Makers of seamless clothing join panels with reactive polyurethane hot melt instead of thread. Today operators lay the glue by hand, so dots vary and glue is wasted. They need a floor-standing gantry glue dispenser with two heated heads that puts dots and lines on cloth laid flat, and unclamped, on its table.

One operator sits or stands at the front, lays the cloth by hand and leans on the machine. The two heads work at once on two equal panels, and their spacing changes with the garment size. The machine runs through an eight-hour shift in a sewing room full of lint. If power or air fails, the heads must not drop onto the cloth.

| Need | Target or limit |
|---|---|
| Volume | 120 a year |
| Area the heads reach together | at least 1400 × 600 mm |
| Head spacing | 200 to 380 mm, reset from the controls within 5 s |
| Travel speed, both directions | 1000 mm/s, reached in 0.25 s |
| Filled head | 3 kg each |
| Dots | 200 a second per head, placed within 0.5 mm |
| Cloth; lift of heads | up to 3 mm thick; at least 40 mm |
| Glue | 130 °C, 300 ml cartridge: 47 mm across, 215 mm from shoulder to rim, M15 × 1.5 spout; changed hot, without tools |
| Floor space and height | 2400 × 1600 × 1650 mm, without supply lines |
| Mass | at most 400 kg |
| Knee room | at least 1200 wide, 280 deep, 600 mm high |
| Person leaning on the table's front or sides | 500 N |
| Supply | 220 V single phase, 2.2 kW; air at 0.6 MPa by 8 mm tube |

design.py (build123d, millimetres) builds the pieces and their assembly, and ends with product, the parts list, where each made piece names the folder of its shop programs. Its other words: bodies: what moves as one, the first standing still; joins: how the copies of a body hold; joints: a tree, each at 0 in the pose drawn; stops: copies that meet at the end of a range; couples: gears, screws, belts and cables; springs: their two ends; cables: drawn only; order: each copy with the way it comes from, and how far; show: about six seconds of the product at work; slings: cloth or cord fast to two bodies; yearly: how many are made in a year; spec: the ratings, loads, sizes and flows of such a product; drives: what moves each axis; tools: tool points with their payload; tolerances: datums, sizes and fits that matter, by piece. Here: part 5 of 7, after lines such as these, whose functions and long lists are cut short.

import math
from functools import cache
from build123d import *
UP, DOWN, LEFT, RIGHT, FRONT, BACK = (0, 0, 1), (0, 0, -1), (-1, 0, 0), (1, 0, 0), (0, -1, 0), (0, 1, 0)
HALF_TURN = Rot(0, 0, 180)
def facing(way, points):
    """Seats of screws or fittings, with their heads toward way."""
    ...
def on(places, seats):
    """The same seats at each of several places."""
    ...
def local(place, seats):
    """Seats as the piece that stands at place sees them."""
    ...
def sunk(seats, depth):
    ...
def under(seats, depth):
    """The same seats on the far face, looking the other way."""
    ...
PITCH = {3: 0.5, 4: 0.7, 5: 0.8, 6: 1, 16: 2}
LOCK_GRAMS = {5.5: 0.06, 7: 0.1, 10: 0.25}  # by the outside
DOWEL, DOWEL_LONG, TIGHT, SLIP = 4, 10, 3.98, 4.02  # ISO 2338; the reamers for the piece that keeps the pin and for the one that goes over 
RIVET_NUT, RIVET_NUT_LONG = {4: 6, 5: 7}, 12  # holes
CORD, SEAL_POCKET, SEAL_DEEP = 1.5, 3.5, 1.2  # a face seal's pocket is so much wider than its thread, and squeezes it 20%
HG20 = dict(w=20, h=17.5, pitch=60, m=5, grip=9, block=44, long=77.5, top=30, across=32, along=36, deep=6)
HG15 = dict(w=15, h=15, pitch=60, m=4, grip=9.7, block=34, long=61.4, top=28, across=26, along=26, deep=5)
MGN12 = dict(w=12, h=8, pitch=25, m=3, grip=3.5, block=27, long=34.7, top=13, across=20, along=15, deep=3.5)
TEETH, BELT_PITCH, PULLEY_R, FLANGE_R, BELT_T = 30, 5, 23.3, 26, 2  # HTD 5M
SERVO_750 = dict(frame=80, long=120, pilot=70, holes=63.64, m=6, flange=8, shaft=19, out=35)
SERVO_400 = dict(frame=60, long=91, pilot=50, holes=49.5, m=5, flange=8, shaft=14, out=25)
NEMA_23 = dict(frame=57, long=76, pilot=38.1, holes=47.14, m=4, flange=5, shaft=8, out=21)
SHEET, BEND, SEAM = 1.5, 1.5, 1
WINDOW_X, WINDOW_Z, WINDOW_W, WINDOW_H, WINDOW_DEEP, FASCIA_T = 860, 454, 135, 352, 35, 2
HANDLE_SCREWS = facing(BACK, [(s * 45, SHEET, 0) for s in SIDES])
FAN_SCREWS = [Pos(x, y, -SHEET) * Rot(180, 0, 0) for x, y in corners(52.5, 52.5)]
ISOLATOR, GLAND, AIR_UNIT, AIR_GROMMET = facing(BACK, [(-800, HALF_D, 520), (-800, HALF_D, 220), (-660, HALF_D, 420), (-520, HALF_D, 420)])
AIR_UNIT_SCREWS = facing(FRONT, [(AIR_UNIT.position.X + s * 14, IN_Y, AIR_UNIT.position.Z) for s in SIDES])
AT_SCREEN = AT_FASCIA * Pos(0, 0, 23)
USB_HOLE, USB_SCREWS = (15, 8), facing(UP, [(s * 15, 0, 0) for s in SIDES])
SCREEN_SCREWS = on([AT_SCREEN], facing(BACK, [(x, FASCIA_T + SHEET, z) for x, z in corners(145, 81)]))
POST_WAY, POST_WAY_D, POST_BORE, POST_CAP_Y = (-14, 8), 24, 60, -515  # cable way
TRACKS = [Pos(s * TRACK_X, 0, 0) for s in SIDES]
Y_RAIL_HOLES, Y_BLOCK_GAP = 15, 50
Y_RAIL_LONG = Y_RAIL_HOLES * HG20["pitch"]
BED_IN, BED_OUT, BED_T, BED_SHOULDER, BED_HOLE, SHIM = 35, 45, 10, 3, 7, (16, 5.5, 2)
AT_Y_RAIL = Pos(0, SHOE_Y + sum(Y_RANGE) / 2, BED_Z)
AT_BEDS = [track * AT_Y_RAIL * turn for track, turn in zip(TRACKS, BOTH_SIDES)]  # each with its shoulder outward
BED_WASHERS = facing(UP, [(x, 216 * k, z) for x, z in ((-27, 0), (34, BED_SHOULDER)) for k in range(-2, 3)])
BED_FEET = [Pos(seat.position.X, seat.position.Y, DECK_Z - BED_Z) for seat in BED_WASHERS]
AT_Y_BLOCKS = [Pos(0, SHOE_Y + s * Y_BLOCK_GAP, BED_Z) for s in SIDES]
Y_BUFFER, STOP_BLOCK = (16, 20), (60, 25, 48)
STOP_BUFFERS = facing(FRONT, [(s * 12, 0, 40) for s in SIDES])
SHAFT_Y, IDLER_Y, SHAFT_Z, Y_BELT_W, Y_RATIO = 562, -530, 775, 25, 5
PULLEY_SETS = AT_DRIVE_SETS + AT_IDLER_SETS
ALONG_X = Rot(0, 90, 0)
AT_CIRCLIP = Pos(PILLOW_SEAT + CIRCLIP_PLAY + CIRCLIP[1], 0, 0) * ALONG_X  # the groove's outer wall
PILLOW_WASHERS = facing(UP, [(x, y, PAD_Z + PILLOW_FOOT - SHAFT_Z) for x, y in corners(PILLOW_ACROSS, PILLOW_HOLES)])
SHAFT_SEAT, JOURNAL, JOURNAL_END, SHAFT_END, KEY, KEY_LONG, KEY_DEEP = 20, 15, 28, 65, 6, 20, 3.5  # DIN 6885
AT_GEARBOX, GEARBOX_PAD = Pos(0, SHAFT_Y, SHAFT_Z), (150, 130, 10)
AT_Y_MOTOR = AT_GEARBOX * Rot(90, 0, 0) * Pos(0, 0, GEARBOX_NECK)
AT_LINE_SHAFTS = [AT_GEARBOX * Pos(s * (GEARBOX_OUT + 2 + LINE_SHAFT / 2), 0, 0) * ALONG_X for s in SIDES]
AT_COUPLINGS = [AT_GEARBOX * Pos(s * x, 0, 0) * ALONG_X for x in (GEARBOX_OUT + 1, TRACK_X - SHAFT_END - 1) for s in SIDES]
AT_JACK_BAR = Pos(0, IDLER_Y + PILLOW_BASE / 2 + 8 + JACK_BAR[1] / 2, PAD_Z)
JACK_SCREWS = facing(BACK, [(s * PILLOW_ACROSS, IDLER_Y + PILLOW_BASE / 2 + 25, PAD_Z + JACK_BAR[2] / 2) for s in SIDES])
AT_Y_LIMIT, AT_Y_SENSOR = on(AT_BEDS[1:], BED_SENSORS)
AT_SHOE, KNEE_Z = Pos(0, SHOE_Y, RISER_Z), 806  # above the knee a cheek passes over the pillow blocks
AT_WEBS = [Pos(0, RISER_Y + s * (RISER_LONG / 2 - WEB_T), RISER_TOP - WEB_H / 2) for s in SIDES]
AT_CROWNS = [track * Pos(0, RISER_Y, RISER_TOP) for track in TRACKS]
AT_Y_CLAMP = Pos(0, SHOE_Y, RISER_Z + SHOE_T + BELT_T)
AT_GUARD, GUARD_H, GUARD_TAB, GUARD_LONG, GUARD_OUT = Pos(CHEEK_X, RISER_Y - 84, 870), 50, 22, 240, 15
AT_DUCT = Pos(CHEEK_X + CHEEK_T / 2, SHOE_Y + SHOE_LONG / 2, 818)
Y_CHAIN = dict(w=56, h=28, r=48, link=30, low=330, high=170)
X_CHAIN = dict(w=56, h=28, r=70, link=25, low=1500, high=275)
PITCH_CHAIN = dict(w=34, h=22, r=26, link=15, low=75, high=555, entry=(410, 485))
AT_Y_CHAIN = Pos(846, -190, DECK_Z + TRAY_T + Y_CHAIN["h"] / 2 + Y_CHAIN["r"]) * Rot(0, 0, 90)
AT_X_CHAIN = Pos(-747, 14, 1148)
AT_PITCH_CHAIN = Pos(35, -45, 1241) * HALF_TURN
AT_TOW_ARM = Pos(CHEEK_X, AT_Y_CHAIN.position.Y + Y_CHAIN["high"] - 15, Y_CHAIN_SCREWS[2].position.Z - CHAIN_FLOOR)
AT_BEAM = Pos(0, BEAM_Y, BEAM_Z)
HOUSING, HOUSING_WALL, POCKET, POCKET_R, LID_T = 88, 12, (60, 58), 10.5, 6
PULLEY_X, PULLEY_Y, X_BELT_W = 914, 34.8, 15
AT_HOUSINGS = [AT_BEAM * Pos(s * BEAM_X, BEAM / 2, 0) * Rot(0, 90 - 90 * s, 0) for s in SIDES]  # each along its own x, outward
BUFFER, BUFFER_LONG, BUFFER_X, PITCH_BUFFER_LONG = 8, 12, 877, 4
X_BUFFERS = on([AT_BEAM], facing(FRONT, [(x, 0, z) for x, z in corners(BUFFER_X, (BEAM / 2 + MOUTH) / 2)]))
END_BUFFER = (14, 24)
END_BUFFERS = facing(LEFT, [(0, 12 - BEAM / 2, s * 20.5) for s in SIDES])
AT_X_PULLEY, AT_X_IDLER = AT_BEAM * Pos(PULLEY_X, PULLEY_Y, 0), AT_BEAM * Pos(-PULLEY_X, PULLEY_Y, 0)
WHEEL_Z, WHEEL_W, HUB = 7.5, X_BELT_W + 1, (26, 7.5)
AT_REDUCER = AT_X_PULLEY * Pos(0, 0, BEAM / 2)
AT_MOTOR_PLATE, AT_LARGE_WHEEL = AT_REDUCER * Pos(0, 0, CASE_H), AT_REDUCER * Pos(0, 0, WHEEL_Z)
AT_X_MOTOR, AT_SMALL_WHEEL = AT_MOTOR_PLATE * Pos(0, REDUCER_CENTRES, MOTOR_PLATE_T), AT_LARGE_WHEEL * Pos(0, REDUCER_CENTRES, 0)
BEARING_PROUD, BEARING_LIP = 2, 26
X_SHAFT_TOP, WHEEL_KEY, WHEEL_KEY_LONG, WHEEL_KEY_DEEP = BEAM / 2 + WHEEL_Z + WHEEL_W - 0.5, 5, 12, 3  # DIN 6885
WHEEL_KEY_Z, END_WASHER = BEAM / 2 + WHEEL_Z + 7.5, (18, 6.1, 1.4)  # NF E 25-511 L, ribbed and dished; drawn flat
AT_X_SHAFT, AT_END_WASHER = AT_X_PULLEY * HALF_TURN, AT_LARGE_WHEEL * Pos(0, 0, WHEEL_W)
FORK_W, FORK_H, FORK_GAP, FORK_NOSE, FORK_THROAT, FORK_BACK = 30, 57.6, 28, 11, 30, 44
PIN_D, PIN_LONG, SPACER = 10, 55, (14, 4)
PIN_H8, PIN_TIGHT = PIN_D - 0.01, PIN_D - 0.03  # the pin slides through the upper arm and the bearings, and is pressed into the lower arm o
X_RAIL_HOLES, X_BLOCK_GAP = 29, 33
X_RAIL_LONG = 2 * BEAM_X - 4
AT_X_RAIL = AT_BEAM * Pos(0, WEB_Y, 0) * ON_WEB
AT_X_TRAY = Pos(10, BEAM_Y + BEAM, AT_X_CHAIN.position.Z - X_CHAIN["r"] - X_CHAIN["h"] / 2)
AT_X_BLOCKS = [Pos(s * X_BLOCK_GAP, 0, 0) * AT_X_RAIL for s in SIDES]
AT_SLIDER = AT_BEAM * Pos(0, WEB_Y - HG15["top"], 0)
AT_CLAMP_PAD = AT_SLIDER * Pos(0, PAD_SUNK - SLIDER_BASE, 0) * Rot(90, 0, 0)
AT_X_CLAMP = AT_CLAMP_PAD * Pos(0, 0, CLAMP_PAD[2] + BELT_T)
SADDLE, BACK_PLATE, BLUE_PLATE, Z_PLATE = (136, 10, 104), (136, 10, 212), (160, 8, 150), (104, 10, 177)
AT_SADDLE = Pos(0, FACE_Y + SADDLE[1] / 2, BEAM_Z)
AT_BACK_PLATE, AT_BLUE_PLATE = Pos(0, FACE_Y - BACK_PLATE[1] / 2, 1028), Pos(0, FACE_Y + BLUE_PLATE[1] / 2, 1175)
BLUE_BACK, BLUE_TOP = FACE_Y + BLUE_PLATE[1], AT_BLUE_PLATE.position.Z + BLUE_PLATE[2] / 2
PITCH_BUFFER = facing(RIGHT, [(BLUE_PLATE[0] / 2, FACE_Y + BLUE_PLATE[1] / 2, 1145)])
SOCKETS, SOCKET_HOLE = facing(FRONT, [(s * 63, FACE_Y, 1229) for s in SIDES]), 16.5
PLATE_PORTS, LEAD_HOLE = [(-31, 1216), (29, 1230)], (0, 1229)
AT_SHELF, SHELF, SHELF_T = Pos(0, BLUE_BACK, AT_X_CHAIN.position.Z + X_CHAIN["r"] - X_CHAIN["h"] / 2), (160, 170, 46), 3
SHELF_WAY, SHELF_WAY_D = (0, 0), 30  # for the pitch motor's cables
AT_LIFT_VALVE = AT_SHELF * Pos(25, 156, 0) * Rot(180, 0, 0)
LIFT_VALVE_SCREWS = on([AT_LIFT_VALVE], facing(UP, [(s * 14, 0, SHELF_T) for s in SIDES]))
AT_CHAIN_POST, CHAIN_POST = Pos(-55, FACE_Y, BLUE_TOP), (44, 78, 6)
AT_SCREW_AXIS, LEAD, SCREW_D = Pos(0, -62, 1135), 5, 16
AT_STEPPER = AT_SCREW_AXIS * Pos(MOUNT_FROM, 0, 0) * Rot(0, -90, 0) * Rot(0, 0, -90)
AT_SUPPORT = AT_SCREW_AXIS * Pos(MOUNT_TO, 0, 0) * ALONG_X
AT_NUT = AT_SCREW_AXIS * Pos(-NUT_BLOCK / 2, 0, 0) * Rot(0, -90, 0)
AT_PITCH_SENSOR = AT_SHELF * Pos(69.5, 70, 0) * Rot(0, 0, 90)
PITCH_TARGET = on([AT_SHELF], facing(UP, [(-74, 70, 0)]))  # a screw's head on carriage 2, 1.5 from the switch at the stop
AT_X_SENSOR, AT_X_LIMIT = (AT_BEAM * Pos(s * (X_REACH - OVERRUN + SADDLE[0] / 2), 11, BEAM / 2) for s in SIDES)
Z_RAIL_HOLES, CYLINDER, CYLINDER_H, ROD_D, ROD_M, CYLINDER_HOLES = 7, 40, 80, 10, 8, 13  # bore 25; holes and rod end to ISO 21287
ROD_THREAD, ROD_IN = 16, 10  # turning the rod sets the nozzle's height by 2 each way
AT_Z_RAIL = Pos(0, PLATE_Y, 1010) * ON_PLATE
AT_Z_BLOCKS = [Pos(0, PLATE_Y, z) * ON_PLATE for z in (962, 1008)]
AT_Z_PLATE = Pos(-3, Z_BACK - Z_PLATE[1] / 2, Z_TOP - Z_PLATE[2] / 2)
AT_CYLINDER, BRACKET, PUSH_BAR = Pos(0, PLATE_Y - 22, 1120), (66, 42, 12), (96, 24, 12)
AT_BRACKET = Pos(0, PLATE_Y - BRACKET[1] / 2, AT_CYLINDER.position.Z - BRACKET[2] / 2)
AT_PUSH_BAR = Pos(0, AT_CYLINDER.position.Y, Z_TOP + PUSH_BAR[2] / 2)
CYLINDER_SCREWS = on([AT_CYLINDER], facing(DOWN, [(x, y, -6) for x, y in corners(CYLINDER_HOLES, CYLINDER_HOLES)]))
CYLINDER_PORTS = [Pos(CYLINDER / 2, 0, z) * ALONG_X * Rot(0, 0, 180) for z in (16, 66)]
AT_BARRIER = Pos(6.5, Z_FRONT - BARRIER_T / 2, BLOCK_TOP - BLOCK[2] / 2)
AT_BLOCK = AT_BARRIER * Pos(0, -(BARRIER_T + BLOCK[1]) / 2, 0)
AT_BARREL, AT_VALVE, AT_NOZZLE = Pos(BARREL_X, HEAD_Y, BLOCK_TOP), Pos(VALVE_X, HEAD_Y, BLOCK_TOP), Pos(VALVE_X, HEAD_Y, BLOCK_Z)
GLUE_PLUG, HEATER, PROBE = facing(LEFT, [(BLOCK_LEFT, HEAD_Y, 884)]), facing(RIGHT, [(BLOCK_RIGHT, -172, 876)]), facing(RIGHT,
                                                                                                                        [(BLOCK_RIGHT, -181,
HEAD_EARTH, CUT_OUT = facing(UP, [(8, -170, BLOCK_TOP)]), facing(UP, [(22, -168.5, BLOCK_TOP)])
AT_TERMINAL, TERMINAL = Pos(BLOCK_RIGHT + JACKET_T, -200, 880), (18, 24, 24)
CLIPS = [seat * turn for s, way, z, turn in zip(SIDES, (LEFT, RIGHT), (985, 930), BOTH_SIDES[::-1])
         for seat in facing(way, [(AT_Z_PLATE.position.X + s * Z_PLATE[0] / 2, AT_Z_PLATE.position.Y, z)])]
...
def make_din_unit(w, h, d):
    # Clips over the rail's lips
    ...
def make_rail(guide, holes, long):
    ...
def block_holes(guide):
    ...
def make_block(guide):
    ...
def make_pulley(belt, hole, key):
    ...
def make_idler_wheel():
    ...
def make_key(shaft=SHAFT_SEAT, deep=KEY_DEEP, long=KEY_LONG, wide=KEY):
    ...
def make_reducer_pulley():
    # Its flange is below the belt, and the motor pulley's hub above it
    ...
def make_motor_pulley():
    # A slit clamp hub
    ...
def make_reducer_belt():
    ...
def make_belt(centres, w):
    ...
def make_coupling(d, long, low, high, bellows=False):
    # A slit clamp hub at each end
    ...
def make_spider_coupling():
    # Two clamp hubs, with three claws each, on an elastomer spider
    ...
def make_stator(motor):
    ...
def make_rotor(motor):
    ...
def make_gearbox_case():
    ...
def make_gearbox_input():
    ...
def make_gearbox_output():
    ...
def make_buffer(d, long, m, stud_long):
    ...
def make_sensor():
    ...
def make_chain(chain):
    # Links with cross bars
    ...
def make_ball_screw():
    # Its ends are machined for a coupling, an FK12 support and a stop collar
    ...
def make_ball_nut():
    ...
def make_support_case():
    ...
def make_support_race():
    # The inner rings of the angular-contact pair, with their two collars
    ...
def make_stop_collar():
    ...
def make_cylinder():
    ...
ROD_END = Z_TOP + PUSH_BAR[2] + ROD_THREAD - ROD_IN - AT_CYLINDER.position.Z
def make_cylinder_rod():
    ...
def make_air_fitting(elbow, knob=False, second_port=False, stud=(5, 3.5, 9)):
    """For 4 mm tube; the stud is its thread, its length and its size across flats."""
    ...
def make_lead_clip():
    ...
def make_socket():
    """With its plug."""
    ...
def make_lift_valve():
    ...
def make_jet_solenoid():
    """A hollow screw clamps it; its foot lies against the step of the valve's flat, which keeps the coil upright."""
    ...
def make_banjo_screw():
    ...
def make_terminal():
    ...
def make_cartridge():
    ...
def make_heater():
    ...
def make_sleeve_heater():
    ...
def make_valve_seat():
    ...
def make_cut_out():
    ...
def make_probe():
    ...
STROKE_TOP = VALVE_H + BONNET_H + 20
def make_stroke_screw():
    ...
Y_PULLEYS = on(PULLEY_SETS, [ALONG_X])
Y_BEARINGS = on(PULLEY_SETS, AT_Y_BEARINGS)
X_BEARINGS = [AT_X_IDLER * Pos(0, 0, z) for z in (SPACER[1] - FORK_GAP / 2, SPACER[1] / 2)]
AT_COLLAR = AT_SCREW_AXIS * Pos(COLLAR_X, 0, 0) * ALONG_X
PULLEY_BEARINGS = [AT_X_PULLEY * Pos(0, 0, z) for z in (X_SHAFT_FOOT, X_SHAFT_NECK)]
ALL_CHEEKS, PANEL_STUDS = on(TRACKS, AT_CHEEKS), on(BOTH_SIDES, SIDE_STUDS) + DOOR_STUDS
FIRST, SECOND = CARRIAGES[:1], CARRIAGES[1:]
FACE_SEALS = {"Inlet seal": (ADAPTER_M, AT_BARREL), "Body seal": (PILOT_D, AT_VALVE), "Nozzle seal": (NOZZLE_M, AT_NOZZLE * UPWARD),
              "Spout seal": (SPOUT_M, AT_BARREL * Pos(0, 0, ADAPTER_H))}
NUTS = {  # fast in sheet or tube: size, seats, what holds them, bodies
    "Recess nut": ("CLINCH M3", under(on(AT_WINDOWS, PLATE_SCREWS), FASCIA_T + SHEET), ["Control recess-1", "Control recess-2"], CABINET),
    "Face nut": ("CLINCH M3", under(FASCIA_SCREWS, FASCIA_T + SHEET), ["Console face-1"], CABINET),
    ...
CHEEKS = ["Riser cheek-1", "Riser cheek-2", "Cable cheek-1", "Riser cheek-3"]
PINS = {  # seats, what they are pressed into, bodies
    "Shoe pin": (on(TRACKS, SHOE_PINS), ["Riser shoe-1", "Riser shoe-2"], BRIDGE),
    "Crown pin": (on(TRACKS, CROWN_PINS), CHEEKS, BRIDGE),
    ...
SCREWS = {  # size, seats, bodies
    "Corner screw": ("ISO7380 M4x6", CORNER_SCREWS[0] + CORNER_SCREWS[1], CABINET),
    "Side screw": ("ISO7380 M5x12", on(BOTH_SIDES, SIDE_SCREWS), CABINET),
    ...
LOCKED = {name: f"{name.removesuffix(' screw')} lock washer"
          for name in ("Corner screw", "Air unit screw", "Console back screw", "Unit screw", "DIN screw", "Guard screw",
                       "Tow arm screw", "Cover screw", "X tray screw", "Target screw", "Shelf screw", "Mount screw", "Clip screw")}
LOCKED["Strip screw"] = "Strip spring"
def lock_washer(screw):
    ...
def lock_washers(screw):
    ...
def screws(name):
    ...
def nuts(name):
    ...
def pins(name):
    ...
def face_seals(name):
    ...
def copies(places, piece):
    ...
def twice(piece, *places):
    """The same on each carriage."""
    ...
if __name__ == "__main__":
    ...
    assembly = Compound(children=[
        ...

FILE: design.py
        *copies(AT_DIN_UNITS["Safety relay"], make_din_unit(*DIN_UNITS["Safety relay"][1])),  # Safety relay
        *copies(AT_DIN_UNITS["Terminal row"], make_din_unit(*DIN_UNITS["Terminal row"][1])),  # Terminal row
        AT_EARTH_BAR * make_earth_bar(),  # Earth bar-1
        *copies(EARTH_STUDS.values(), make_weld_stud()),  # Earth stud
        *copies(sunk(EARTH_STUDS.values(), -STUD_FLANGE), make_nut(5, 8, 4.7)),  # Earth nut
        AT_BOARD * make_valve_board(),  # Valve board-1
        *copies(sunk(BOARD_SCREWS, BOARD[2] + STANDOFF), ring(4.2, 3, STANDOFF)),  # Standoff

        *copies(on(AT_BEDS, BED_FEET), ring(*SHIM)),  # Bed shim
        *copies(AT_BEDS, make_track_bed()),  # Track bed
        *copies(on(AT_BEDS, BED_WASHERS), ring(10, 5.3, 1)),  # Bed washer
        *copies(on(TRACKS, [AT_Y_RAIL]), make_rail(HG20, Y_RAIL_HOLES, Y_RAIL_LONG)),  # Y rail
        *copies(on(TRACKS, AT_Y_BLOCKS), make_block(HG20)),  # Y block
        *copies(ALL_STOP_BLOCKS, make_stop_block()),  # Stop block
        *copies(on(ALL_STOP_BLOCKS, STOP_BUFFERS), make_buffer(*Y_BUFFER, 5, 8)),  # Y buffer
        *copies([AT_Y_SENSOR, AT_X_SENSOR, FIRST[0] * AT_PITCH_SENSOR], make_sensor()),  # Home switch
        *copies([AT_Y_LIMIT, AT_X_LIMIT], make_sensor()),  # Limit switch
        *copies(PULLEY_SETS, make_pillow_block()),  # Pillow block
        *copies(on(PULLEY_SETS, PILLOW_WASHERS), ring(10, 5.3, 1)),  # Pillow washer
        *copies(on(PULLEY_SETS, [AT_CIRCLIP]), make_circlip()),  # Circlip
        *copies(Y_BEARINGS, make_outer_ring("6002")),  # Y bearing outer ring
        *copies(Y_BEARINGS, make_inner_ring("6002")),  # Y bearing inner ring
        *copies(Y_PULLEYS[:2], make_drive_shaft()),  # Drive shaft
        *copies(Y_PULLEYS[2:], make_idler_shaft()),  # Idler shaft
        *copies([*Y_PULLEYS, AT_X_SHAFT], make_key()),  # Key
        *copies(Y_PULLEYS, make_pulley(Y_BELT_W, SHAFT_SEAT, KEY)),  # Y pulley
        *copies(on(TRACKS, [Pos(0, (SHAFT_Y + IDLER_Y) / 2, SHAFT_Z) * ALONG_X * Rot(0, 0, 90)]), make_belt(SHAFT_Y - IDLER_Y, Y_BELT_W)),  # Y belt
        *copies(on(TRACKS, [AT_JACK_BAR]), make_jack_bar()),  # Jack bar
        *copies(on(TRACKS, JACK_SCREWS), make_bolt(5, 25, 8, 3.5)),  # Jack screw
        *copies(AT_LINE_SHAFTS, make_line_shaft()),  # Line shaft
        *copies(AT_COUPLINGS, make_spider_coupling()),  # Y coupling
        AT_GEARBOX * make_gearbox_case(),  # Y gearbox-1
        AT_Y_MOTOR * make_gearbox_input(),  # Y gearbox input-1
        AT_GEARBOX * ALONG_X * make_gearbox_output(),  # Y gearbox output-1
        AT_Y_MOTOR * make_stator(SERVO_750),  # Y motor-1
        AT_Y_MOTOR * make_rotor(SERVO_750),  # Y rotor-1
        AT_Y_CHAIN * make_chain(Y_CHAIN),  # Y chain-1

        *copies(on(TRACKS, [AT_SHOE]), make_riser_shoe()),  # Riser shoe
        *copies(ALL_CHEEKS[:2] + ALL_CHEEKS[3:], make_riser_cheek()),  # Riser cheek
        ALL_CHEEKS[2] * make_cable_cheek(),  # Cable cheek-1
        AT_DUCT * make_cable_duct(),  # Cable duct-1
        *copies(on(TRACKS, AT_WEBS), make_riser_web()),  # Riser web
        AT_CROWNS[0] * make_left_crown(),  # Left crown-1
        AT_CROWNS[1] * make_right_crown(),  # Right crown-1
        *copies(on(TRACKS, [AT_Y_CLAMP]), make_y_belt_clamp()),  # Y belt clamp
        AT_GUARD * make_cable_guard(),  # Cable guard-1
        AT_TOW_ARM * make_tow_arm(),  # Tow arm-1
        AT_BEAM * make_beam(),  # Beam-1
        AT_BEAM * make_beam_cover(),  # Beam cover-1
        AT_HOUSINGS[0] * make_idler_housing(),  # Idler housing-1
        AT_HOUSINGS[1] * make_drive_housing(),  # Drive housing-1

        *copies(on(AT_HOUSINGS, [Pos(HOUSING, 0, 0)]), make_housing_lid()),  # Housing lid
        *copies(X_BUFFERS, make_buffer(BUFFER, BUFFER_LONG, 3, 5)),  # X buffer
        *copies(on(AT_HOUSINGS, END_BUFFERS), make_buffer(*END_BUFFER, 5, 8)),  # End buffer
        AT_X_RAIL * make_rail(HG15, X_RAIL_HOLES, X_RAIL_LONG),  # X rail-1
        AT_X_IDLER * make_idler_fork(),  # Idler fork-1
        AT_X_IDLER * Pos(0, 0, -PIN_LONG / 2) * make_dowel(PIN_H8, PIN_LONG),  # Idler pin-1
        *copies([AT_X_IDLER * Pos(0, 0, z) for z in (-FORK_GAP / 2, FORK_GAP / 2 - SPACER[1], -SPACER[1] / 2)], make_idler_spacer()),  # Idler spacer
        AT_X_IDLER * make_idler_wheel(),  # X idler-1
        *copies(X_BEARINGS, make_outer_ring("6000")),  # X bearing outer ring
        *copies(X_BEARINGS, make_inner_ring("6000")),  # X bearing inner ring
        AT_X_SHAFT * make_x_pulley_shaft(),  # X pulley shaft-1
        AT_X_SHAFT * make_pulley(X_BELT_W, SHAFT_SEAT, KEY),  # X pulley-1
        *copies(PULLEY_BEARINGS, make_outer_ring("6902")),  # Pulley bearing outer ring
        *copies(PULLEY_BEARINGS, make_inner_ring("6902")),  # Pulley bearing inner ring
        AT_BEAM * Pos(0, PULLEY_Y, 0) * make_belt(2 * PULLEY_X, X_BELT_W),  # X belt-1
        AT_REDUCER * make_reducer_case(),  # Reducer case-1
        AT_REDUCER * Pos(0, 0, BEARING_PROUD) * make_reducer_spacer(),  # Reducer spacer-1
        AT_X_SHAFT * Pos(0, 0, WHEEL_KEY_Z) * make_key(JOURNAL, WHEEL_KEY_DEEP, WHEEL_KEY_LONG, WHEEL_KEY),  # Reducer key-1
        AT_LARGE_WHEEL * HALF_TURN * make_reducer_pulley(),  # Reducer pulley-1
        AT_END_WASHER * ring(*END_WASHER),  # Shaft end lock washer-1
        AT_LARGE_WHEEL * Pos(0, 0, WHEEL_W / 2) * make_reducer_belt(),  # Reducer belt-1
        AT_SMALL_WHEEL * make_motor_pulley(),  # Motor pulley-1
        AT_MOTOR_PLATE * make_motor_plate(),  # Motor plate-1
        AT_X_MOTOR * make_stator(SERVO_400),  # X motor-1
        AT_X_MOTOR * make_rotor(SERVO_400),  # X rotor-1
        AT_X_TRAY * make_x_chain_tray(),  # X chain tray-1
        AT_X_CHAIN * make_chain(X_CHAIN),  # X chain-1

        *twice(make_block(HG15), *AT_X_BLOCKS),  # X block
        *twice(make_slider(), AT_SLIDER),  # Slider
        FIRST[0] * AT_CLAMP_PAD * make_x_belt_pad(),  # X belt pad-1
        FIRST[0] * AT_X_CLAMP * make_x_belt_clamp(),  # X belt clamp-1
        *twice(make_saddle(), AT_SADDLE),  # Saddle
        *twice(make_back_plate(), AT_BACK_PLATE),  # Back plate
        *twice(make_blue_plate(), AT_BLUE_PLATE),  # Blue plate
        FIRST[0] * PITCH_BUFFER[0] * make_buffer(BUFFER, PITCH_BUFFER_LONG, 3, 5),  # Pitch buffer-1
        *twice(make_chain_shelf(), AT_SHELF),  # Chain shelf
        FIRST[0] * Pos(*SHELF_WAY, AT_SHELF.position.Z) * make_bushing(SHELF_WAY_D, SHELF_T),  # Shelf bushing-1
        *twice(make_bushing(SOCKET_HOLE, BLUE_PLATE[1]), *facing(BACK, [(LEAD_HOLE[0], BLUE_BACK, LEAD_HOLE[1])])),  # Lead bushing
        SECOND[0] * under(PITCH_TARGET, SHELF_T)[0] * make_nut(6, 10, 5.2),  # Target nut-1
        *twice(make_lift_valve(), AT_LIFT_VALVE),  # Lift valve
        *twice(make_socket(), *SOCKETS),  # Socket
        *twice(make_nut(16, 20, 3), *on(sunk(SOCKETS, BLUE_PLATE[1]), [UPWARD])),  # Socket nut
        *twice(make_air_fitting(True, knob=True), *ELBOWS),  # Air elbow
        *twice(make_air_fitting(True, second_port=True), AT_CHECK_VALVE),  # Check valve
        *twice(make_air_fitting(True, second_port=True), AT_AIR_TEE),  # Air tee
        *twice(make_air_fitting(False), *FITTINGS),  # Air fitting
        FIRST[0] * AT_CHAIN_POST * make_chain_anchor(),  # Chain anchor-1
        AT_PITCH_CHAIN * make_chain(PITCH_CHAIN),  # Pitch chain-1
        FIRST[0] * AT_SCREW_AXIS * make_screw_mount(),  # Screw mount-1
        FIRST[0] * AT_STEPPER * make_stator(NEMA_23),  # Pitch motor-1
        FIRST[0] * AT_STEPPER * make_rotor(NEMA_23),  # Pitch rotor-1
        FIRST[0] * AT_SCREW_AXIS * Pos(-7, 0, 0) * ALONG_X * make_coupling(25, 30, 8, 10, True),  # Pitch coupling-1
        FIRST[0] * AT_SUPPORT * make_support_case(),  # Screw support-1
        FIRST[0] * AT_SUPPORT * make_support_race(),  # Screw support race-1
        FIRST[0] * AT_SUPPORT * Pos(0, 0, -24) * make_nut(12, 18, 6),  # Screw locknut-1
        FIRST[0] * AT_SCREW_AXIS * ALONG_X * make_ball_screw(),  # Ball screw-1
        FIRST[0] * AT_COLLAR * make_stop_collar(),  # Stop collar-1
        SECOND[0] * AT_NUT * make_ball_nut(),  # Ball nut-1
        SECOND[0] * AT_SCREW_AXIS * make_nut_block(),  # Nut block-1
        *twice(make_rail(MGN12, Z_RAIL_HOLES, Z_RAIL_HOLES * MGN12["pitch"]), AT_Z_RAIL),  # Z rail
        *twice(make_cylinder_bracket(), AT_BRACKET),  # Cylinder bracket
        *twice(make_cylinder(), AT_CYLINDER),  # Lift cylinder

        *twice(make_cylinder_rod(), AT_CYLINDER),  # Lift rod
        *twice(make_nut(ROD_M, 13, 4), AT_PUSH_BAR * Pos(0, 0, PUSH_BAR[2] / 2)),  # Rod locknut
        *twice(make_push_bar(), AT_PUSH_BAR),  # Push bar
        *twice(make_block(MGN12), *AT_Z_BLOCKS),  # Z block
        *twice(make_head_plate(), AT_Z_PLATE),  # Head plate
        *twice(make_lead_clip(), *CLIPS),  # Lead clip
        *twice(make_barrel_cradle(), AT_CRADLE),  # Barrel cradle
        *twice(make_barrel_strap(), AT_CRADLE),  # Barrel strap
        *twice(make_heat_barrier(), AT_BARRIER),  # Heat barrier
        *twice(make_valve_block(), AT_BLOCK),  # Valve block
        *twice(make_valve_jacket(), AT_BLOCK),  # Valve jacket
        *twice(make_terminal(), AT_TERMINAL),  # Head terminal
        *twice(make_heater(), *HEATER),  # Block heater
        *twice(make_probe(), *PROBE),  # Block probe
        *twice(make_cut_out(), *CUT_OUT),  # Thermal cut-out
        *twice(make_inlet_adapter(), AT_BARREL),  # Inlet adapter
        *twice(make_cartridge(), AT_BARREL),  # Glue cartridge
        *twice(make_barrel_sleeve(), AT_SLEEVE),  # Barrel sleeve
        *twice(make_sleeve_heater(), AT_SLEEVE),  # Sleeve heater
        *twice(make_barrel(), AT_SLEEVE),  # Barrel
        *twice(make_barrel_cap(), AT_CAP),  # Barrel cap
        *twice(make_cap_gasket(), AT_CAP * Pos(0, 0, CAP_DEEP - GASKET[2])),  # Cap gasket
        *twice(make_air_fitting(True, stud=CAP_STUD), CAP_ELBOW),  # Cap elbow
        *twice(make_nut(10, 16, 5), AT_COUPLING_NUT),  # Coupling nut
        *face_seals("Inlet seal"),  # Inlet seal
        *face_seals("Body seal"),  # Body seal
        *face_seals("Nozzle seal"),  # Nozzle seal
        *face_seals("Spout seal"),  # Spout seal
        *twice(make_nozzle(), AT_NOZZLE),  # Nozzle
        *twice(make_valve_seat(), AT_NOZZLE * Pos(0, 0, SEAT_Z)),  # Valve seat
        *twice(make_valve_body(), AT_VALVE),  # Valve body
        *twice(make_o_ring(NEEDLE_D, CORD), *on([AT_VALVE], sunk(GLANDS, BUSH_H + SEAL_ROOM / 2))),  # Stem seal
        *twice(make_guide_bush(), *on([AT_VALVE], GLANDS)),  # Guide bush
        *twice(make_needle(), AT_NOZZLE * Pos(0, 0, NEEDLE_Z)),  # Needle
        *twice(make_piston(), AT_VALVE * Pos(0, 0, PISTON_Z)),  # Piston
        *twice(make_o_ring(17, CORD), AT_VALVE * Pos(0, 0, PISTON_Z + PISTON_H / 2)),  # Piston seal
        *twice(make_valve_spring(), AT_VALVE * Pos(0, 0, PISTON_Z + PISTON_H)),  # Valve spring
        *twice(make_valve_bonnet(), AT_VALVE * Pos(0, 0, VALVE_H)),  # Valve bonnet
        *twice(make_stroke_screw(), AT_VALVE),  # Stroke screw
        *twice(make_nut(6, 10, 3), AT_VALVE * Pos(0, 0, VALVE_H + BONNET_H)),  # Stroke locknut
        *twice(make_jet_solenoid(), *on([AT_VALVE], AIR_PORT)),  # Jet solenoid
        *twice(make_banjo_screw(), *on([AT_VALVE], sunk(AIR_PORT, -JET_H))),  # Banjo screw

        *nuts("Recess nut"),  # Recess nut
        *nuts("Face nut"),  # Face nut
        *nuts("Plate nut"),  # Plate nut
        *nuts("Y chain nut"),  # Y chain nut
        *nuts("X tray nut"),  # X tray nut
        *nuts("Shelf nut"),  # Shelf nut
        *nuts("Side rivet nut"),  # Side rivet nut
        *nuts("Rear rivet nut"),  # Rear rivet nut
        *nuts("Door rivet nut"),  # Door rivet nut
        *nuts("Plate rivet nut"),  # Plate rivet nut
        *nuts("Stud rivet nut"),  # Stud rivet nut
        *nuts("Bed rivet nut"),  # Bed rivet nut
        *pins("Shoe pin"),  # Shoe pin
        *pins("Crown pin"),  # Crown pin
        *pins("Beam pin"),  # Beam pin
        *pins("Slider pin"),  # Slider pin
        *pins("Saddle pin"),  # Saddle pin
        *pins("Blue plate pin"),  # Blue plate pin
        *pins("Mount pin"),  # Mount pin
        *lock_washers("Corner screw"),  # Corner lock washer
        *lock_washers("Air unit screw"),  # Air unit lock washer
        *lock_washers("Console back screw"),  # Console back lock washer
        *lock_washers("Strip screw"),  # Strip spring
        *lock_washers("Unit screw"),  # Unit lock washer
        *lock_washers("DIN screw"),  # DIN lock washer
        *lock_washers("Guard screw"),  # Guard lock washer
        *lock_washers("Tow arm screw"),  # Tow arm lock washer
        *lock_washers("Cover screw"),  # Cover lock washer
        *lock_washers("X tray screw"),  # X tray lock washer
        *lock_washers("Target screw"),  # Target lock washer
        *lock_washers("Shelf screw"),  # Shelf lock washer
        *lock_washers("Mount screw"),  # Mount lock washer
        *lock_washers("Clip screw"),  # Clip lock washer
        *screws("Corner screw"),  # Corner screw
        *screws("Side screw"),  # Side screw
        *screws("Rear screw"),  # Rear screw
        *screws("Door screw"),  # Door screw
        *screws("Door pin screw"),  # Door pin screw
        *screws("Handle screw"),  # Handle screw
        *screws("Control plate screw"),  # Control plate screw
        *screws("Fan screw"),  # Fan screw
        *screws("Air unit screw"),  # Air unit screw
        *screws("Fascia screw"),  # Fascia screw
        *screws("Screen screw"),  # Screen screw
        *screws("USB screw"),  # USB screw
        *screws("Console back screw"),  # Console back screw
        *screws("Post screw"),  # Post screw
        *screws("Console screw"),  # Console screw
        *screws("Strip screw"),  # Strip screw
        *screws("Plate screw"),  # Plate screw
        *screws("Unit screw"),  # Unit screw
        *screws("DIN screw"),  # DIN screw
        *screws("Earth bar screw"),  # Earth bar screw
        *screws("Bridge earth screw"),  # Bridge earth screw
        *screws("Carriage earth screw"),  # Carriage earth screw
        *screws("Head earth screw"),  # Head earth screw
        *screws("Board screw"),  # Board screw
        *screws("Bed screw"),  # Bed screw
        *screws("Y rail screw"),  # Y rail screw
        *screws("Stop screw"),  # Stop screw
        *screws("Pillow screw"),  # Pillow screw
        *screws("Jack bar screw"),  # Jack bar screw
        *screws("Gearbox screw"),  # Gearbox screw
        *screws("Y motor screw"),  # Y motor screw
        *screws("Y pulley screw"),  # Y pulley screw
        *screws("Sensor screw"),  # Sensor screw
        *screws("Limit screw"),  # Limit screw
        *screws("Y chain screw"),  # Y chain screw
        *screws("Shoe screw"),  # Shoe screw
        *screws("Cheek screw"),  # Cheek screw
        *screws("Web screw"),  # Web screw
        *screws("Crown screw"),  # Crown screw
        *screws("Y clamp screw"),  # Y clamp screw
        *screws("Guard screw"),  # Guard screw
        *screws("Duct screw"),  # Duct screw
        *screws("Tow arm screw"),  # Tow arm screw
        *screws("Beam screw"),  # Beam screw
        *screws("X rail screw"),  # X rail screw
        *screws("Housing screw"),  # Housing screw
        *screws("Lid screw"),  # Lid screw
        *screws("Cover screw"),  # Cover screw
        *screws("Draw screw"),  # Draw screw
        *screws("Fork lock screw"),  # Fork lock screw
        *screws("Case screw"),  # Case screw
        *screws("Motor plate screw"),  # Motor plate screw
        *screws("X motor screw"),  # X motor screw
        *screws("Shaft end screw"),  # Shaft end screw
        *screws("X pulley screw"),  # X pulley screw
        *screws("X tray screw"),  # X tray screw
        *screws("X chain screw"),  # X chain screw
        *screws("Pitch chain screw"),  # Pitch chain screw
        *screws("X clamp screw"),  # X clamp screw
        *screws("Anchor screw"),  # Anchor screw
        *screws("Stepper screw"),  # Stepper screw
        *screws("Support screw"),  # Support screw
        *screws("Target screw"),  # Target screw
        *screws("Nut screw"),  # Nut screw
        *screws("Collar screw"),  # Collar screw
        *screws("Slider screw"),  # Slider screw
        *screws("Saddle screw"),  # Saddle screw
        *screws("Back plate screw"),  # Back plate screw
        *screws("Blue plate screw"),  # Blue plate screw
        *screws("Shelf screw"),  # Shelf screw
        *screws("Lift valve screw"),  # Lift valve screw
        *screws("Mount screw"),  # Mount screw
        *screws("Z rail screw"),  # Z rail screw
        *screws("Bracket screw"),  # Bracket screw
        *screws("Cylinder screw"),  # Cylinder screw
        *screws("Head plate screw"),  # Head plate screw
        *screws("Push bar screw"),  # Push bar screw
        *screws("Cradle screw"),  # Cradle screw
        *screws("Strap screw"),  # Strap screw
        *screws("Block screw"),  # Block screw
        *screws("Valve screw"),  # Valve screw
        *screws("Clip screw"),  # Clip screw
        *screws("Jacket screw"),  # Jacket screw
        *screws("Terminal screw"),  # Terminal screw
        *screws("Glue plug"),  # Glue plug
        *screws("Heater screw"),  # Heater screw
    ])


# ================================================================ the product
def named(name, *numbers):
    return [f"{name}-{n}" for n in numbers]


def each(name, last=1, first=1):
    return named(name, *range(first, last + 1))


def made(material, finish, *names):
    return {name: {"folder": name.lower().replace(" ", "_"), "material": material, "finish": finish} for name in names}


def thread(seats, m, deep, start=0, pitch=None, male=False):
    pitch = pitch or PITCH[m]
    return [{"male": male, "d": m, "pitch": pitch, "from": list(a.position), "to": list(b.position)}
            for a, b in zip(sunk(seats, start), sunk(seats, start + deep))]


def bought(what, finish, grams, material="steel", threads=None, **more):
    return {"bought": what, "finish": finish, "grams": grams, "material": material, **({"threads": threads} if threads else {}), **more}


ORIGIN = [Pos(0, 0, 0)]
GREY, BLUE, BLACK, SILVER = "#cfd1da paint", "#1446c0 paint", "#26272b paint", "aluminium"
DARK, PALE = "#232428 plastic", "#c9ccd0 plastic"
M22, M5_STUD = thread(ORIGIN, 22, 14, pitch=1, male=True), thread(ORIGIN, 5, 3.5, male=True)
Y_SERVO, X_SERVO = "AC servo motor 220 V 750 W 2.4 Nm with 17-bit encoder", "AC servo motor 220 V 400 W 1.27 Nm with 17-bit encoder"
STEPPER = "closed-loop stepper motor NEMA 23 24 V 3 A 1.8 Nm with encoder"
Y_GEARBOX = "right-angle planetary gearbox 5:1, clamp hub, two output shafts"
HEAT_SWITCH = "latching push button 22 mm green, two poles, 250 V 3 A"
BALL_SCREW, SUPPORT, LIFT_CYLINDER = "ball screw SFU1605 x 468 with nut", "fixed bearing unit FK12", "compact air cylinder 25 x 50 with reed switch"

PIECES = {
    **made("mild steel S235", GREY, "Leg", "Side sill", "Track tube", "Door sill", "Lintel", "Mid sill", "Mid tie", "Rear tube", "Table stub",
           "Table bearer", "Foot plate", "Drive pad", "Idler pad", "Gearbox pad", "Corner cap", "Post cap", "Cover backing", "Ledge bar",
           "Console clamp"),
    **made("mild steel S235", BLACK, "Motor plate"),
    **made("steel DC01", GREY, "Floor", "Pedestal floor", "Y chain tray", "Left pedestal", "Right pedestal", "Control recess", "Apron",
           "Soffit", "Knee wall", "Access panel",
           "Left corner cover", "Right corner cover", "Left side panel", "Right side panel", "Left rear panel", "Right rear panel",
           "Console base", "Console hood", "Console face", "Console rim",
           "Console back", "Cable guard", "X chain tray", "Tow arm"),
    **made("mild steel S235", BLUE, "Track strip", "Short track strip", "Edge strip", "Short edge strip", "Track strip bar", "Edge strip bar",
           "Chain shelf"),
    **made("steel DC01", "#0f55a8 paint", "Control plate"),
    **made("steel DC01", "#17517c paint", "Console fascia"),
    **made("galvanised steel DX51D", "zinc steel", "Electrical plate"),
    **made("stainless steel 304", "chrome", "Post", "Post foot"),
    **made("stainless steel 304", BLACK, "Post head"),
    **made("steel C45", "blackened steel", "Drive shaft", "Idler shaft", "Line shaft", "Idler spacer", "X pulley shaft", "Reducer spacer"),
    **made("aluminium 6063-T6", SILVER, "Beam"),
    **made("aluminium 6063-T6", "#85878b anodised aluminium", "Beam cover"),
    **made("aluminium 6061-T6", SILVER, "Pillow block", "Jack bar", "Riser shoe", "Idler fork", "Slider", "Push bar", "Barrel sleeve", "Piston",
           "Track bed", "Stop block", "Y belt clamp", "X belt pad", "X belt clamp"),
    **made("aluminium 6061-T6", "#26272b anodised aluminium", "Riser cheek", "Riser web", "Left crown", "Right crown", "Idler housing",
           "Cable cheek", "Drive housing", "Reducer case", "Housing lid", "Saddle",
           "Back plate", "Screw mount", "Nut block", "Cylinder bracket", "Head plate", "Barrel cradle", "Barrel strap", "Valve bonnet"),
    **made("aluminium 6061-T6", "#1446c0 anodised aluminium", "Blue plate", "Chain anchor"),
    **made("phenolic laminate", "#8a3f2a plastic", "Heat barrier", "Valve jacket"),
    **made("phenolic laminate", "#26272b plastic", "Barrel", "Barrel cap"),
    **made("PA12", DARK, "Cable duct"),
    **made("brass C360", "brass", "Valve block", "Guide bush"),
    **made("stainless steel 303", "stainless steel", "Inlet adapter", "Valve body", "Nozzle"),
    **made("stainless steel 420", "stainless steel", "Needle"),
    **made("stainless steel 304", "stainless steel", "Valve spring"),
    **made("rubber NBR", "black rubber", "Glass pad"),
    **made("silicone", "#b5482f rubber", "Cap gasket"),
    **made("FR4", "green", "Valve board"),
    **{name: {"bought": size} for name, (size, _, _) in SCREWS.items()},
    **{washer: bought("ribbed lock washer DIN 9250 S, {1} x {0} x {2}".format(*lock_washer(screw)), "zinc steel",
                      LOCK_GRAMS[lock_washer(screw)[0]], "spring steel") for screw, washer in LOCKED.items() if screw != "Strip screw"},
    "Strip spring": bought("stack of five disc springs DIN 2093 8 x 4.2 x 0.3, laid alternately", "blackened steel", 0.4, "spring steel"),
    **{name: {"bought": f"ISO2338 {DOWEL}x{DOWEL_LONG}"} for name in PINS},
    "Foot nut": {"bought": "ISO4032 M16"}, "Stroke locknut": {"bought": "ISO4035 M6"}, "Rod locknut": {"bought": "ISO4035 M8"},
    "Earth nut": {"bought": "ISO4032 M5"}, "Target nut": {"bought": "ISO4032 M6"},
    **{name: {"bought": size} if size.startswith("CLINCH") else bought(size, "zinc steel", 1.5,
                                                                       threads=thread(ORIGIN, int(size[-1]), RIVET_NUT_LONG - 4, 4))
       for name, (size, _, _, _) in NUTS.items()},
    **{name: {"bought": f"ORING {m}x{CORD}", "material": "rubber FKM", "finish": "black FKM rubber"} for name, (m, _) in FACE_SEALS.items()},
    "Pillow washer": {"bought": "ISO7089 M5"}, "Jack screw": {"bought": "ISO4017 M5x25"},
    "Idler pin": bought("parallel pin 10 h8 x 55 to ISO 2338", "steel", 34),
    "Standoff": {"bought": "STANDOFF M3x10"}, "Bed washer": {"bought": "ISO7089 M5"},
    "Bed shim": bought("laminated shim 5.5 x 16 x 2, which peels in leaves of 0.05", "stainless steel", 2.8),
    "Circlip": bought("circlip DIN 472 32 x 1.2", "blackened steel", 2.2, "spring steel", flexible=True),
    "Shaft end lock washer": bought("ribbed contact lock washer NF E 25-511 L, 6.1 x 18 x 1.4", "zinc steel", 2.5, "spring steel"),
    "Panel stud": bought("shoulder stud M5 for keyholes", "zinc steel", 3.7, threads=thread(ORIGIN, 5, 10, male=True)),
    "Stem seal": {"bought": "ORING 3x1.5", "material": "rubber FKM", "finish": "black FKM rubber"},
    "Piston seal": {"bought": "ORING 17x1.5", "material": "rubber FKM", "finish": "black FKM rubber"},
    "Y bearing outer ring": {"bought": "BEARING 6002"}, "Y bearing inner ring": {"bought": "BEARING 6002"},
    "X bearing outer ring": {"bought": "BEARING 6000"}, "X bearing inner ring": {"bought": "BEARING 6000"},
    "Pulley bearing outer ring": {"bought": "BEARING 6902"}, "Pulley bearing inner ring": {"bought": "BEARING 6902"},
    "Screw locknut": bought("bearing locknut M12x1 with locking screw", "blackened steel", 8, threads=thread([UPWARD], 12, 6, pitch=1)),
    "Earth stud": bought("weld stud M5 x 12 on a 20 mm foot", "steel", 6.5,
                         threads=thread([Pos(0, 0, STUD_LONG)], 5, STUD_LONG - STUD_FLANGE, male=True)),
    "Earth bar": bought("earth terminal bar, 12 ways", "brass", 100, "brass"),
    **{name: bought(f"rubber grommet for a {d} hole", "black rubber", 2, "rubber")
       for name, d in (("Post bushing", POST_WAY_D), ("Shelf bushing", SHELF_WAY_D), ("Lead bushing", SOCKET_HOLE))},
    "Foot": bought("levelling foot 100, M16", "chrome", 520, threads=thread([Pos(0, 0, 140)], 16, 88, male=True)),
    "Foot pad": bought("levelling foot 100, M16", "black rubber", 45, "rubber"),
    "Glass top": bought("toughened black glass 1675 x 1158 x 8", "#2c3040 gloss paint", 38800, "glass"),
    "Cloth": bought("cloth to be glued", "#f4f4fa fabric", 100, "fabric", prop=True),
    "Handle": bought("flush pull handle 100 x 40", SILVER, 45, "aluminium", thread(HANDLE_SCREWS, 3, 5.2, SHEET)),
    "Temperature controller": bought("PID temperature controller 48 x 48, 220 V, relay drive output", DARK, 130, "ABS"),
    "Pressure switch": bought("panel pressure switch with display, 24 V", "#e4e6e4 plastic", 35, "ABS"),
    "Pressure switch window": bought("panel pressure switch with display, 24 V", "#12a060 plastic", 3, "PC"),
    "Regulator": bought("panel air regulator 0.05 to 0.7 MPa", DARK, 130, "aluminium", thread([Pos(0, 0, 10)], 28, 12, pitch=1, male=True)),
    "Regulator knob": bought("panel air regulator 0.05 to 0.7 MPa", "#b4b4b8 plastic", 10, "acetal"),
    "Regulator nut": bought("panel nut M28x1", DARK, 5, "acetal", thread([UPWARD], 28, 6, pitch=1)),
    "Heat button": bought(HEAT_SWITCH, "chrome", 40, "brass", M22), "Heat cap": bought(HEAT_SWITCH, "#12963c plastic", 3, "PC"),
    **{f"{colour} button": bought(f"momentary push button 22 mm {colour.lower()}, 24 V", "chrome", 35, "brass", M22)
       for colour in ("Green", "Red", "Amber")},
    **{f"{colour} cap": bought(f"momentary push button 22 mm {colour.lower()}, 24 V", f"{tint} plastic", 3, "PC")
       for colour, tint in (("Green", "#12963c"), ("Red", "#b0162c"), ("Amber", "#f08a1c"))},
    "Emergency stop": bought("emergency stop switch 22 mm, two break contacts", "chrome", 45, "brass", M22),
    "Emergency stop head": bought("emergency stop switch 22 mm, two break contacts", "#dc1e3c plastic", 12, "PC"),
    "Selector": bought("selector switch 22 mm", "chrome", 35, "brass", M22),
    "Selector knob": bought("selector switch 22 mm", DARK, 4, "PC"),
    "USB socket": bought("USB A panel socket with two M3 ears", PALE, 12, "ABS", thread(USB_SCREWS, 3, 6, SHEET)),
    "Isolator": bought("rotary isolator switch 250 V 20 A, 22 mm mount", "#d8b818 plastic", 110, "PA6", M22),
    "Mains gland": bought("cable gland M22 for 10 mm", DARK, 14, "PA6", thread(ORIGIN, 22, 10, pitch=1, male=True)),
    "Air gland": bought("cable gland M22 for 8 mm", DARK, 14, "PA6", thread(ORIGIN, 22, 10, pitch=1, male=True)),
    "Panel nut": bought("panel nut M22x1", "nickel", 6, "brass", thread([UPWARD], 22, 4, pitch=1)),
    "Fan": bought("fan 24 V 4 W, 120 mm", DARK, 160, "PBT", thread(FAN_SCREWS, 4, 25, SHEET)),
    "Air unit": bought("air filter regulator with shut-off, G1/4", PALE, 420, "aluminium", thread(local(AIR_UNIT, AIR_UNIT_SCREWS), 4, 10, SHEET)),
    # The panel's four threads are brass inserts
    "Touch panel": bought("touch panel 10 inch 24 V 8 W", "#45474f plastic", 900, "ABS",
                          thread(local(AT_SCREEN, SCREEN_SCREWS), 3, 5.2, FASCIA_T + SHEET)),
    "Touch glass": bought("touch panel 10 inch 24 V 8 W", "#20303c gloss paint", 80, "glass"),
    "Foam tape": bought("touch panel 10 inch 24 V 8 W", "black foam", 0.7, "foam"),
    "Y drive": bought("servo drive 220 V 750 W, 17 A peak", DARK, 1300, "aluminium"),
    "X drive": bought("servo drive 220 V 400 W, 10 A peak", DARK, 900, "aluminium"),
    "Pitch drive": bought("closed-loop stepper driver 24 V 5.6 A", DARK, 280, "aluminium"),
    "Motion controller": bought("motion controller, 4 axes, 24 V 10 W", "#3a4a60 paint", 650),
    "Power supply": bought("power supply 220 V to 24 V 200 W", SILVER, 600, "aluminium"),
    "Mains filter": bought("mains filter 250 V 16 A", "nickel", 250),
    "Heater relay": bought("solid-state relay 250 V 10 A", DARK, 100, "PBT"),
    "Dump valve": bought("air dump valve 24 V 3 W with pressure switch and manifold", SILVER, 450, "aluminium"),
    "DIN rail": bought("DIN rail 35 x 7.5 x 480", "zinc steel", 170),
    "Leakage breaker": bought("leakage circuit breaker 250 V 16 A 30 mA", PALE, 190, "PA6"),
    "Fuse block": bought("fuse holder, three ways: 10 A, 6 A, 2 A", PALE, 160, "PA6"),
    "Contactor": bought("contactor 18 A with mirror contact, coil 24 V", PALE, 420, "PA6"),
    "Safety relay": bought("two-channel safety relay 24 V with delayed outputs and monitored reset", "#e0c020 plastic", 320, "PA6"),
    "Terminal row": bought("terminal blocks 2.5 mm2, 24 ways", "#8c9094 plastic", 200, "PA6"),
    "Y rail": bought("linear guide rail HGR20 x 900", "steel", 1990),
    "Y block": bought("linear guide block HGH20CA", "steel", 300, threads=thread(block_holes(HG20), 5, HG20["deep"])),
    "X rail": bought("linear guide rail HGR15 x 1760", "steel", 2550),
    "X block": bought("linear guide block HGH15CA", "steel", 180, threads=thread(block_holes(HG15), 4, HG15["deep"])),
    "Z rail": bought("linear guide rail MGN12 x 175", "steel", 114),
    "Z block": bought("linear guide block MGN12C", "steel", 34, threads=thread(block_holes(MGN12), 3, MGN12["deep"])),
    # Each buffer is urethane on a steel stud
    **{name: bought(f"cellular urethane buffer {d} x {long}, M5 stud", "black rubber", 6, "rubber", thread(ORIGIN, 5, 8, male=True))
       for name, (d, long) in (("Y buffer", Y_BUFFER), ("End buffer", END_BUFFER))},
    "X buffer": bought("urethane-sleeved stop pin 8 x 12, M3 stud", "#e83c3c plastic", 3, "steel", thread(ORIGIN, 3, 5, male=True)),
    "Pitch buffer": bought("urethane buffer 8 x 4 with M3 stud", DARK, 0.8, "steel", thread(ORIGIN, 3, 5, male=True)),
    "Home switch": bought("inductive proximity switch 24 V, range 4", DARK, 20, "PBT"),
    "Limit switch": bought("inductive proximity switch 24 V, range 4", DARK, 20, "PBT"),
    "Key": bought("parallel key DIN 6885 6 x 6 x 20", "steel", 5),
    "Reducer key": bought("parallel key DIN 6885 5 x 5 x 12", "steel", 2),
    **{name: bought(f"timing pulley HTD 5M, 30 teeth, {wide} wide, bore 20", SILVER, grams, "aluminium",
                    thread(facing(LEFT, [(-PULLEY_R, 0, 0)]), 4, 10.5))
       for name, wide, grams in (("Y pulley", Y_BELT_W, 110), ("X pulley", X_BELT_W, 72))},
    "Reducer pulley": bought("timing pulley GT3 3M, 72 teeth, 15 wide, bore 15", SILVER, 147, "aluminium"),

    "Motor pulley": bought("timing pulley GT3 3M, 24 teeth, 15 wide, clamp hub, bore 14", "steel", 46),
    "Reducer belt": bought("timing belt GT3 300-3M x 15", "black rubber", 12, "rubber"),
    "X idler": bought("timing idler pulley HTD 5M, 30 teeth, 15 wide, bore 26", SILVER, 62, "aluminium"),
    "Y belt": bought("timing belt HTD 5M x 25, steel cord", "black rubber", 280, "rubber"),
    "X belt": bought("timing belt HTD 5M x 15, steel cord", "black rubber", 270, "rubber"),
    "Y coupling": bought("flexible spider coupling 40 x 50, backlash-free, clamp hubs, bores 15, 21 Nm, 42 Nm peak", SILVER, 135, "aluminium"),
    "Pitch coupling": bought("bellows clamp coupling 25 x 30, bores 8 and 10, 3 Nm", SILVER, 32, "aluminium"),
    "Y gearbox": bought(Y_GEARBOX, SILVER, 2900, "aluminium",
                        thread(local(AT_GEARBOX, on([AT_Y_MOTOR], motor_screws(SERVO_750))), 6, 15, SERVO_750["flange"])),
    "Y gearbox input": bought(Y_GEARBOX, "steel", 450), "Y gearbox output": bought(Y_GEARBOX, "steel", 850),
    "Y motor": bought(Y_SERVO, BLACK, 1750), "Y rotor": bought(Y_SERVO, "steel", 650),
    "X motor": bought(X_SERVO, BLACK, 900), "X rotor": bought(X_SERVO, "steel", 300),
    "Pitch motor": bought(STEPPER, BLACK, 800), "Pitch rotor": bought(STEPPER, "steel", 220),
    "Y chain": bought("cable chain 22 x 48, R48", DARK, 500, "PA6"),
    "X chain": bought("cable chain 22 x 48, R70", DARK, 1400, "PA6"),
    "Pitch chain": bought("cable chain 16 x 26, R26", DARK, 260, "PA6"),
    "Ball screw": bought(BALL_SCREW, "blackened steel", 620, threads=thread([Pos(0, 0, 20)], 12, 11, pitch=1, male=True)),
    "Ball nut": bought(BALL_SCREW, "steel", 190),
    "Screw support": bought(SUPPORT, "blackened steel", 200), "Screw support race": bought(SUPPORT, "steel", 40),
    "Stop collar": bought("shaft collar 10 x 26", "steel", 35, threads=thread(facing(LEFT, [(-13, 0, 5)]), 4, 8)),
    "Lift cylinder": bought(LIFT_CYLINDER, "#dcdee4 aluminium", 220, "aluminium",
                            thread(local(AT_CYLINDER, CYLINDER_SCREWS), 5, 10, 6) + thread(CYLINDER_PORTS, 5, 5)),
    "Lift rod": bought(LIFT_CYLINDER, "chrome", 65, threads=thread([Pos(0, 0, ROD_END)], ROD_M, ROD_THREAD, pitch=1.25, male=True)),
    # The lift valve's base also passes on the jet's air and the head's signal wires
    "Lift valve": bought("solenoid air valve 5/2 on its base, 24 V 2.5 W", SILVER, 110, "aluminium",
                         thread(local(AT_LIFT_VALVE, LIFT_VALVE_SCREWS), 3, 10, SHELF_T)),
    "Jet solenoid": bought("fast solenoid air valve 3/2 for hot-melt guns, banjo body, 24 V 5 W", DARK, 50, "aluminium"),
    "Banjo screw": bought("hollow screw M5 with sealing washers", "nickel", 5, "brass", thread([Pos(0, 0, -JET_H)], 5, 3.5, male=True)),
    "Check valve": bought("pilot-operated check valve M5 x 4 with flow control and hand release", "#dfe8f0 plastic", 18, "brass", M5_STUD),
    "Air tee": bought("push-in tee M5 x 4", "#dfe8f0 plastic", 10, "brass", M5_STUD),
    "Air elbow": bought("push-in elbow M5 x 4 with flow control", "#dfe8f0 plastic", 8, "brass", M5_STUD),
    "Cap elbow": bought("all-metal bulkhead quick coupling M10 x 1 to 4 mm tube: swivels, shuts the tube and vents when parted; FKM seals",
                        "nickel", 22, "brass", thread(ORIGIN, *CAP_STUD[:2], pitch=FINE, male=True)),
    "Coupling nut": {"bought": "ISO4035 M10x1"},
    "Air fitting": bought("push-in fitting M5 x 4", "nickel", 6, "brass", M5_STUD),
    "Socket": bought("round connector GX16 with plug, 250 V 5 A", "nickel", 30, "zinc", thread(ORIGIN, 16, 16, pitch=1, male=True)),
    "Socket nut": bought("panel nut M16x1", "nickel", 3, "brass", thread([UPWARD], 16, 3, pitch=1)),
    "Head terminal": bought("terminal block, 6 ways, 250 V", "#96cfa0 plastic", 12, "PBT"),
    "Lead clip": bought("cushioned P-clip for 6 mm cable", "stainless steel", 3),
    "Valve seat": bought("lapped carbide ball seat 4.5 x 2 for a 3 mm ball", "#5c5e62 steel", 0.36, "tungsten carbide"),
    "Block heater": bought("cartridge heater 220 V 100 W", "stainless steel", 10),
    "Thermal cut-out": bought("thermal cut-out 170 C 250 V 5 A, manual reset, M4 stud", "brass", 6, "brass", thread(ORIGIN, 4, 6, male=True)),
    "Block probe": bought("temperature probe PT100, M4", "stainless steel", 2, threads=thread(ORIGIN, 4, 7, male=True)),
    "Sleeve heater": bought("silicone heater mat 220 V 200 W with probe, thermostat and thermal fuse", "#b5482f rubber", 55, "silicone"),
    "Glue cartridge": bought("hot-melt cartridge 300 ml", SILVER, 45, "aluminium",
                             thread([Pos(0, 0, ADAPTER_H)], SPOUT_M, SPOUT_LONG, pitch=SPOUT_PITCH, male=True)),
    "Stroke screw": bought("knurled thumb screw M6 x 55", "stainless steel", 30, threads=thread([Pos(0, 0, STROKE_TOP)], 6, 55.5, male=True)),
}
# Threads between made pieces
PIECES["Push bar"]["threads"] = thread([Pos(0, 0, PUSH_BAR[2] / 2)], ROD_M, PUSH_BAR[2], pitch=1.25)
PIECES["Valve block"]["threads"] = thread(local(AT_BLOCK, [AT_BARREL, AT_NOZZLE * UPWARD]), ADAPTER_M, SPIGOT, SEAL_DEEP, FINE)
PIECES["Inlet adapter"]["threads"] = (thread(ORIGIN, ADAPTER_M, SPIGOT - RELIEF, RELIEF, FINE, True)
                                      + thread([Pos(0, 0, ADAPTER_H)], SLEEVE_M, ADAPTER_H - BARREL_Z - SLEEVE_RELIEF, 0, SLEEVE_PITCH, True))
PIECES["Nozzle"]["threads"] = thread([UPWARD], NOZZLE_M, SPIGOT - RELIEF, RELIEF, FINE, True)
PIECES["Valve body"]["threads"] = (thread(GLANDS, BUSH_M, BUSH_THREAD + 0.5, pitch=FINE)
                                   + thread([Pos(0, 0, VALVE_H + NECK_H)], NECK_M, NECK_H - RELIEF, 0, FINE, True))
PIECES["Guide bush"]["threads"] = thread(ORIGIN, BUSH_M, BUSH_THREAD, 0, FINE, True)
PIECES["Valve bonnet"]["threads"] = thread([UPWARD], NECK_M, NECK_H + 1, pitch=FINE) + thread([Pos(0, 0, BONNET_H)], 6, BONNET_H - BONNET_DEEP)
PIECES["Barrel sleeve"]["threads"] = (thread([Pos(0, 0, SLEEVE_H)], CAP_M, SLEEVE_H - BARREL_H - CAP_RELIEF, 0, CAP_PITCH, True)
                                      + thread([UPWARD], SLEEVE_M, ADAPTER_H - BARREL_Z + 1, pitch=SLEEVE_PITCH))
PIECES["Barrel cap"]["threads"] = thread([UPWARD], CAP_M, CAP_THREAD, pitch=CAP_PITCH)


def of_head(k, **counts):
    """The copies that the first (k = 0) or second head has of each piece."""
    return [copy for name, n in counts.items() for copy in each(name.replace("_", " "), (k + 1) * n, k * n + 1)]


def ones(*names):
    return [f"{name}-1" for name in names]


def pulley_set(k):
    return [f"Y pulley-{k}", f"Key-{k}", *each("Y bearing inner ring", 2 * k, 2 * k - 1)]


BODIES = {
    "cabinet": ["Floor-1"],
    "bridge": [*each("Y block", 4), *each("Riser shoe", 2), *CHEEKS, *each("Riser web", 4), *each("Y belt clamp", 2),
               *each("Housing lid", 2), *each("X buffer", 4), *each("End buffer", 4), *each("Pulley bearing outer ring", 2),
               *each("Idler spacer", 3), *each("X bearing inner ring", 2), "Home switch-2", "Limit switch-2",
               *ones("Left crown", "Right crown", "Cable duct", "Cable guard", "Tow arm", "Beam", "Beam cover", "Idler housing", "Drive housing",
                     "X rail", "Idler fork", "Idler pin", "X belt", "Reducer case", "Reducer belt", "Motor plate", "X motor", "X chain tray",
                     "X chain")],
    "cross shaft": [*pulley_set(1), *pulley_set(2), *each("Drive shaft", 2), *each("Line shaft", 2), *each("Y coupling", 4), "Y gearbox output-1"],
    "y rotor": ones("Y rotor", "Y gearbox input"),
    "left idler": [*pulley_set(3), "Idler shaft-1"],
    "right idler": [*pulley_set(4), "Idler shaft-2"],
    "x pulley": ["Key-5", *each("Pulley bearing inner ring", 2),
                 *ones("X pulley", "X pulley shaft", "Reducer spacer", "Reducer key", "Reducer pulley", "Shaft end lock washer")],
    "x rotor": ones("X rotor", "Motor pulley"),
    "x idler": ["X idler-1", *each("X bearing outer ring", 2)],
    "ball screw": ones("Ball screw", "Pitch rotor", "Pitch coupling", "Screw support race", "Screw locknut", "Stop collar"),
    **{f"carriage {k + 1}": of_head(k, X_block=2, Slider=1, Saddle=1, Back_plate=1, Blue_plate=1, Chain_shelf=1, Lift_valve=1, Socket=2,
                                    Socket_nut=2, Air_elbow=2, Air_fitting=2, Check_valve=1, Air_tee=1,
                                    Lead_bushing=1, Z_rail=1, Cylinder_bracket=1, Lift_cylinder=1) for k in (0, 1)},
    **{f"head {k + 1}": of_head(k, Lift_rod=1, Rod_locknut=1, Push_bar=1, Z_block=2, Head_plate=1, Barrel_cradle=1, Barrel_strap=1,
                                Heat_barrier=1, Valve_block=1, Valve_jacket=1, Head_terminal=1,
                                Block_heater=1, Block_probe=1, Inlet_adapter=1, Glue_cartridge=1, Barrel_sleeve=1, Sleeve_heater=1, Barrel=1,
                                Barrel_cap=1, Cap_gasket=1, Cap_elbow=1, Coupling_nut=1,
                                Inlet_seal=1, Body_seal=1, Nozzle_seal=1, Spout_seal=1, Nozzle=1, Valve_seat=1, Valve_body=1, Stem_seal=2, Guide_bush=2,
                                Valve_spring=1, Valve_bonnet=1, Stroke_screw=1, Stroke_locknut=1, Jet_solenoid=1, Banjo_screw=1, Lead_clip=2)
       + [f"Thermal cut-out-{k + 1}"] for k in (0, 1)},
    **{f"needle {k + 1}": of_head(k, Needle=1, Piston=1, Piston_seal=1) for k in (0, 1)},
}
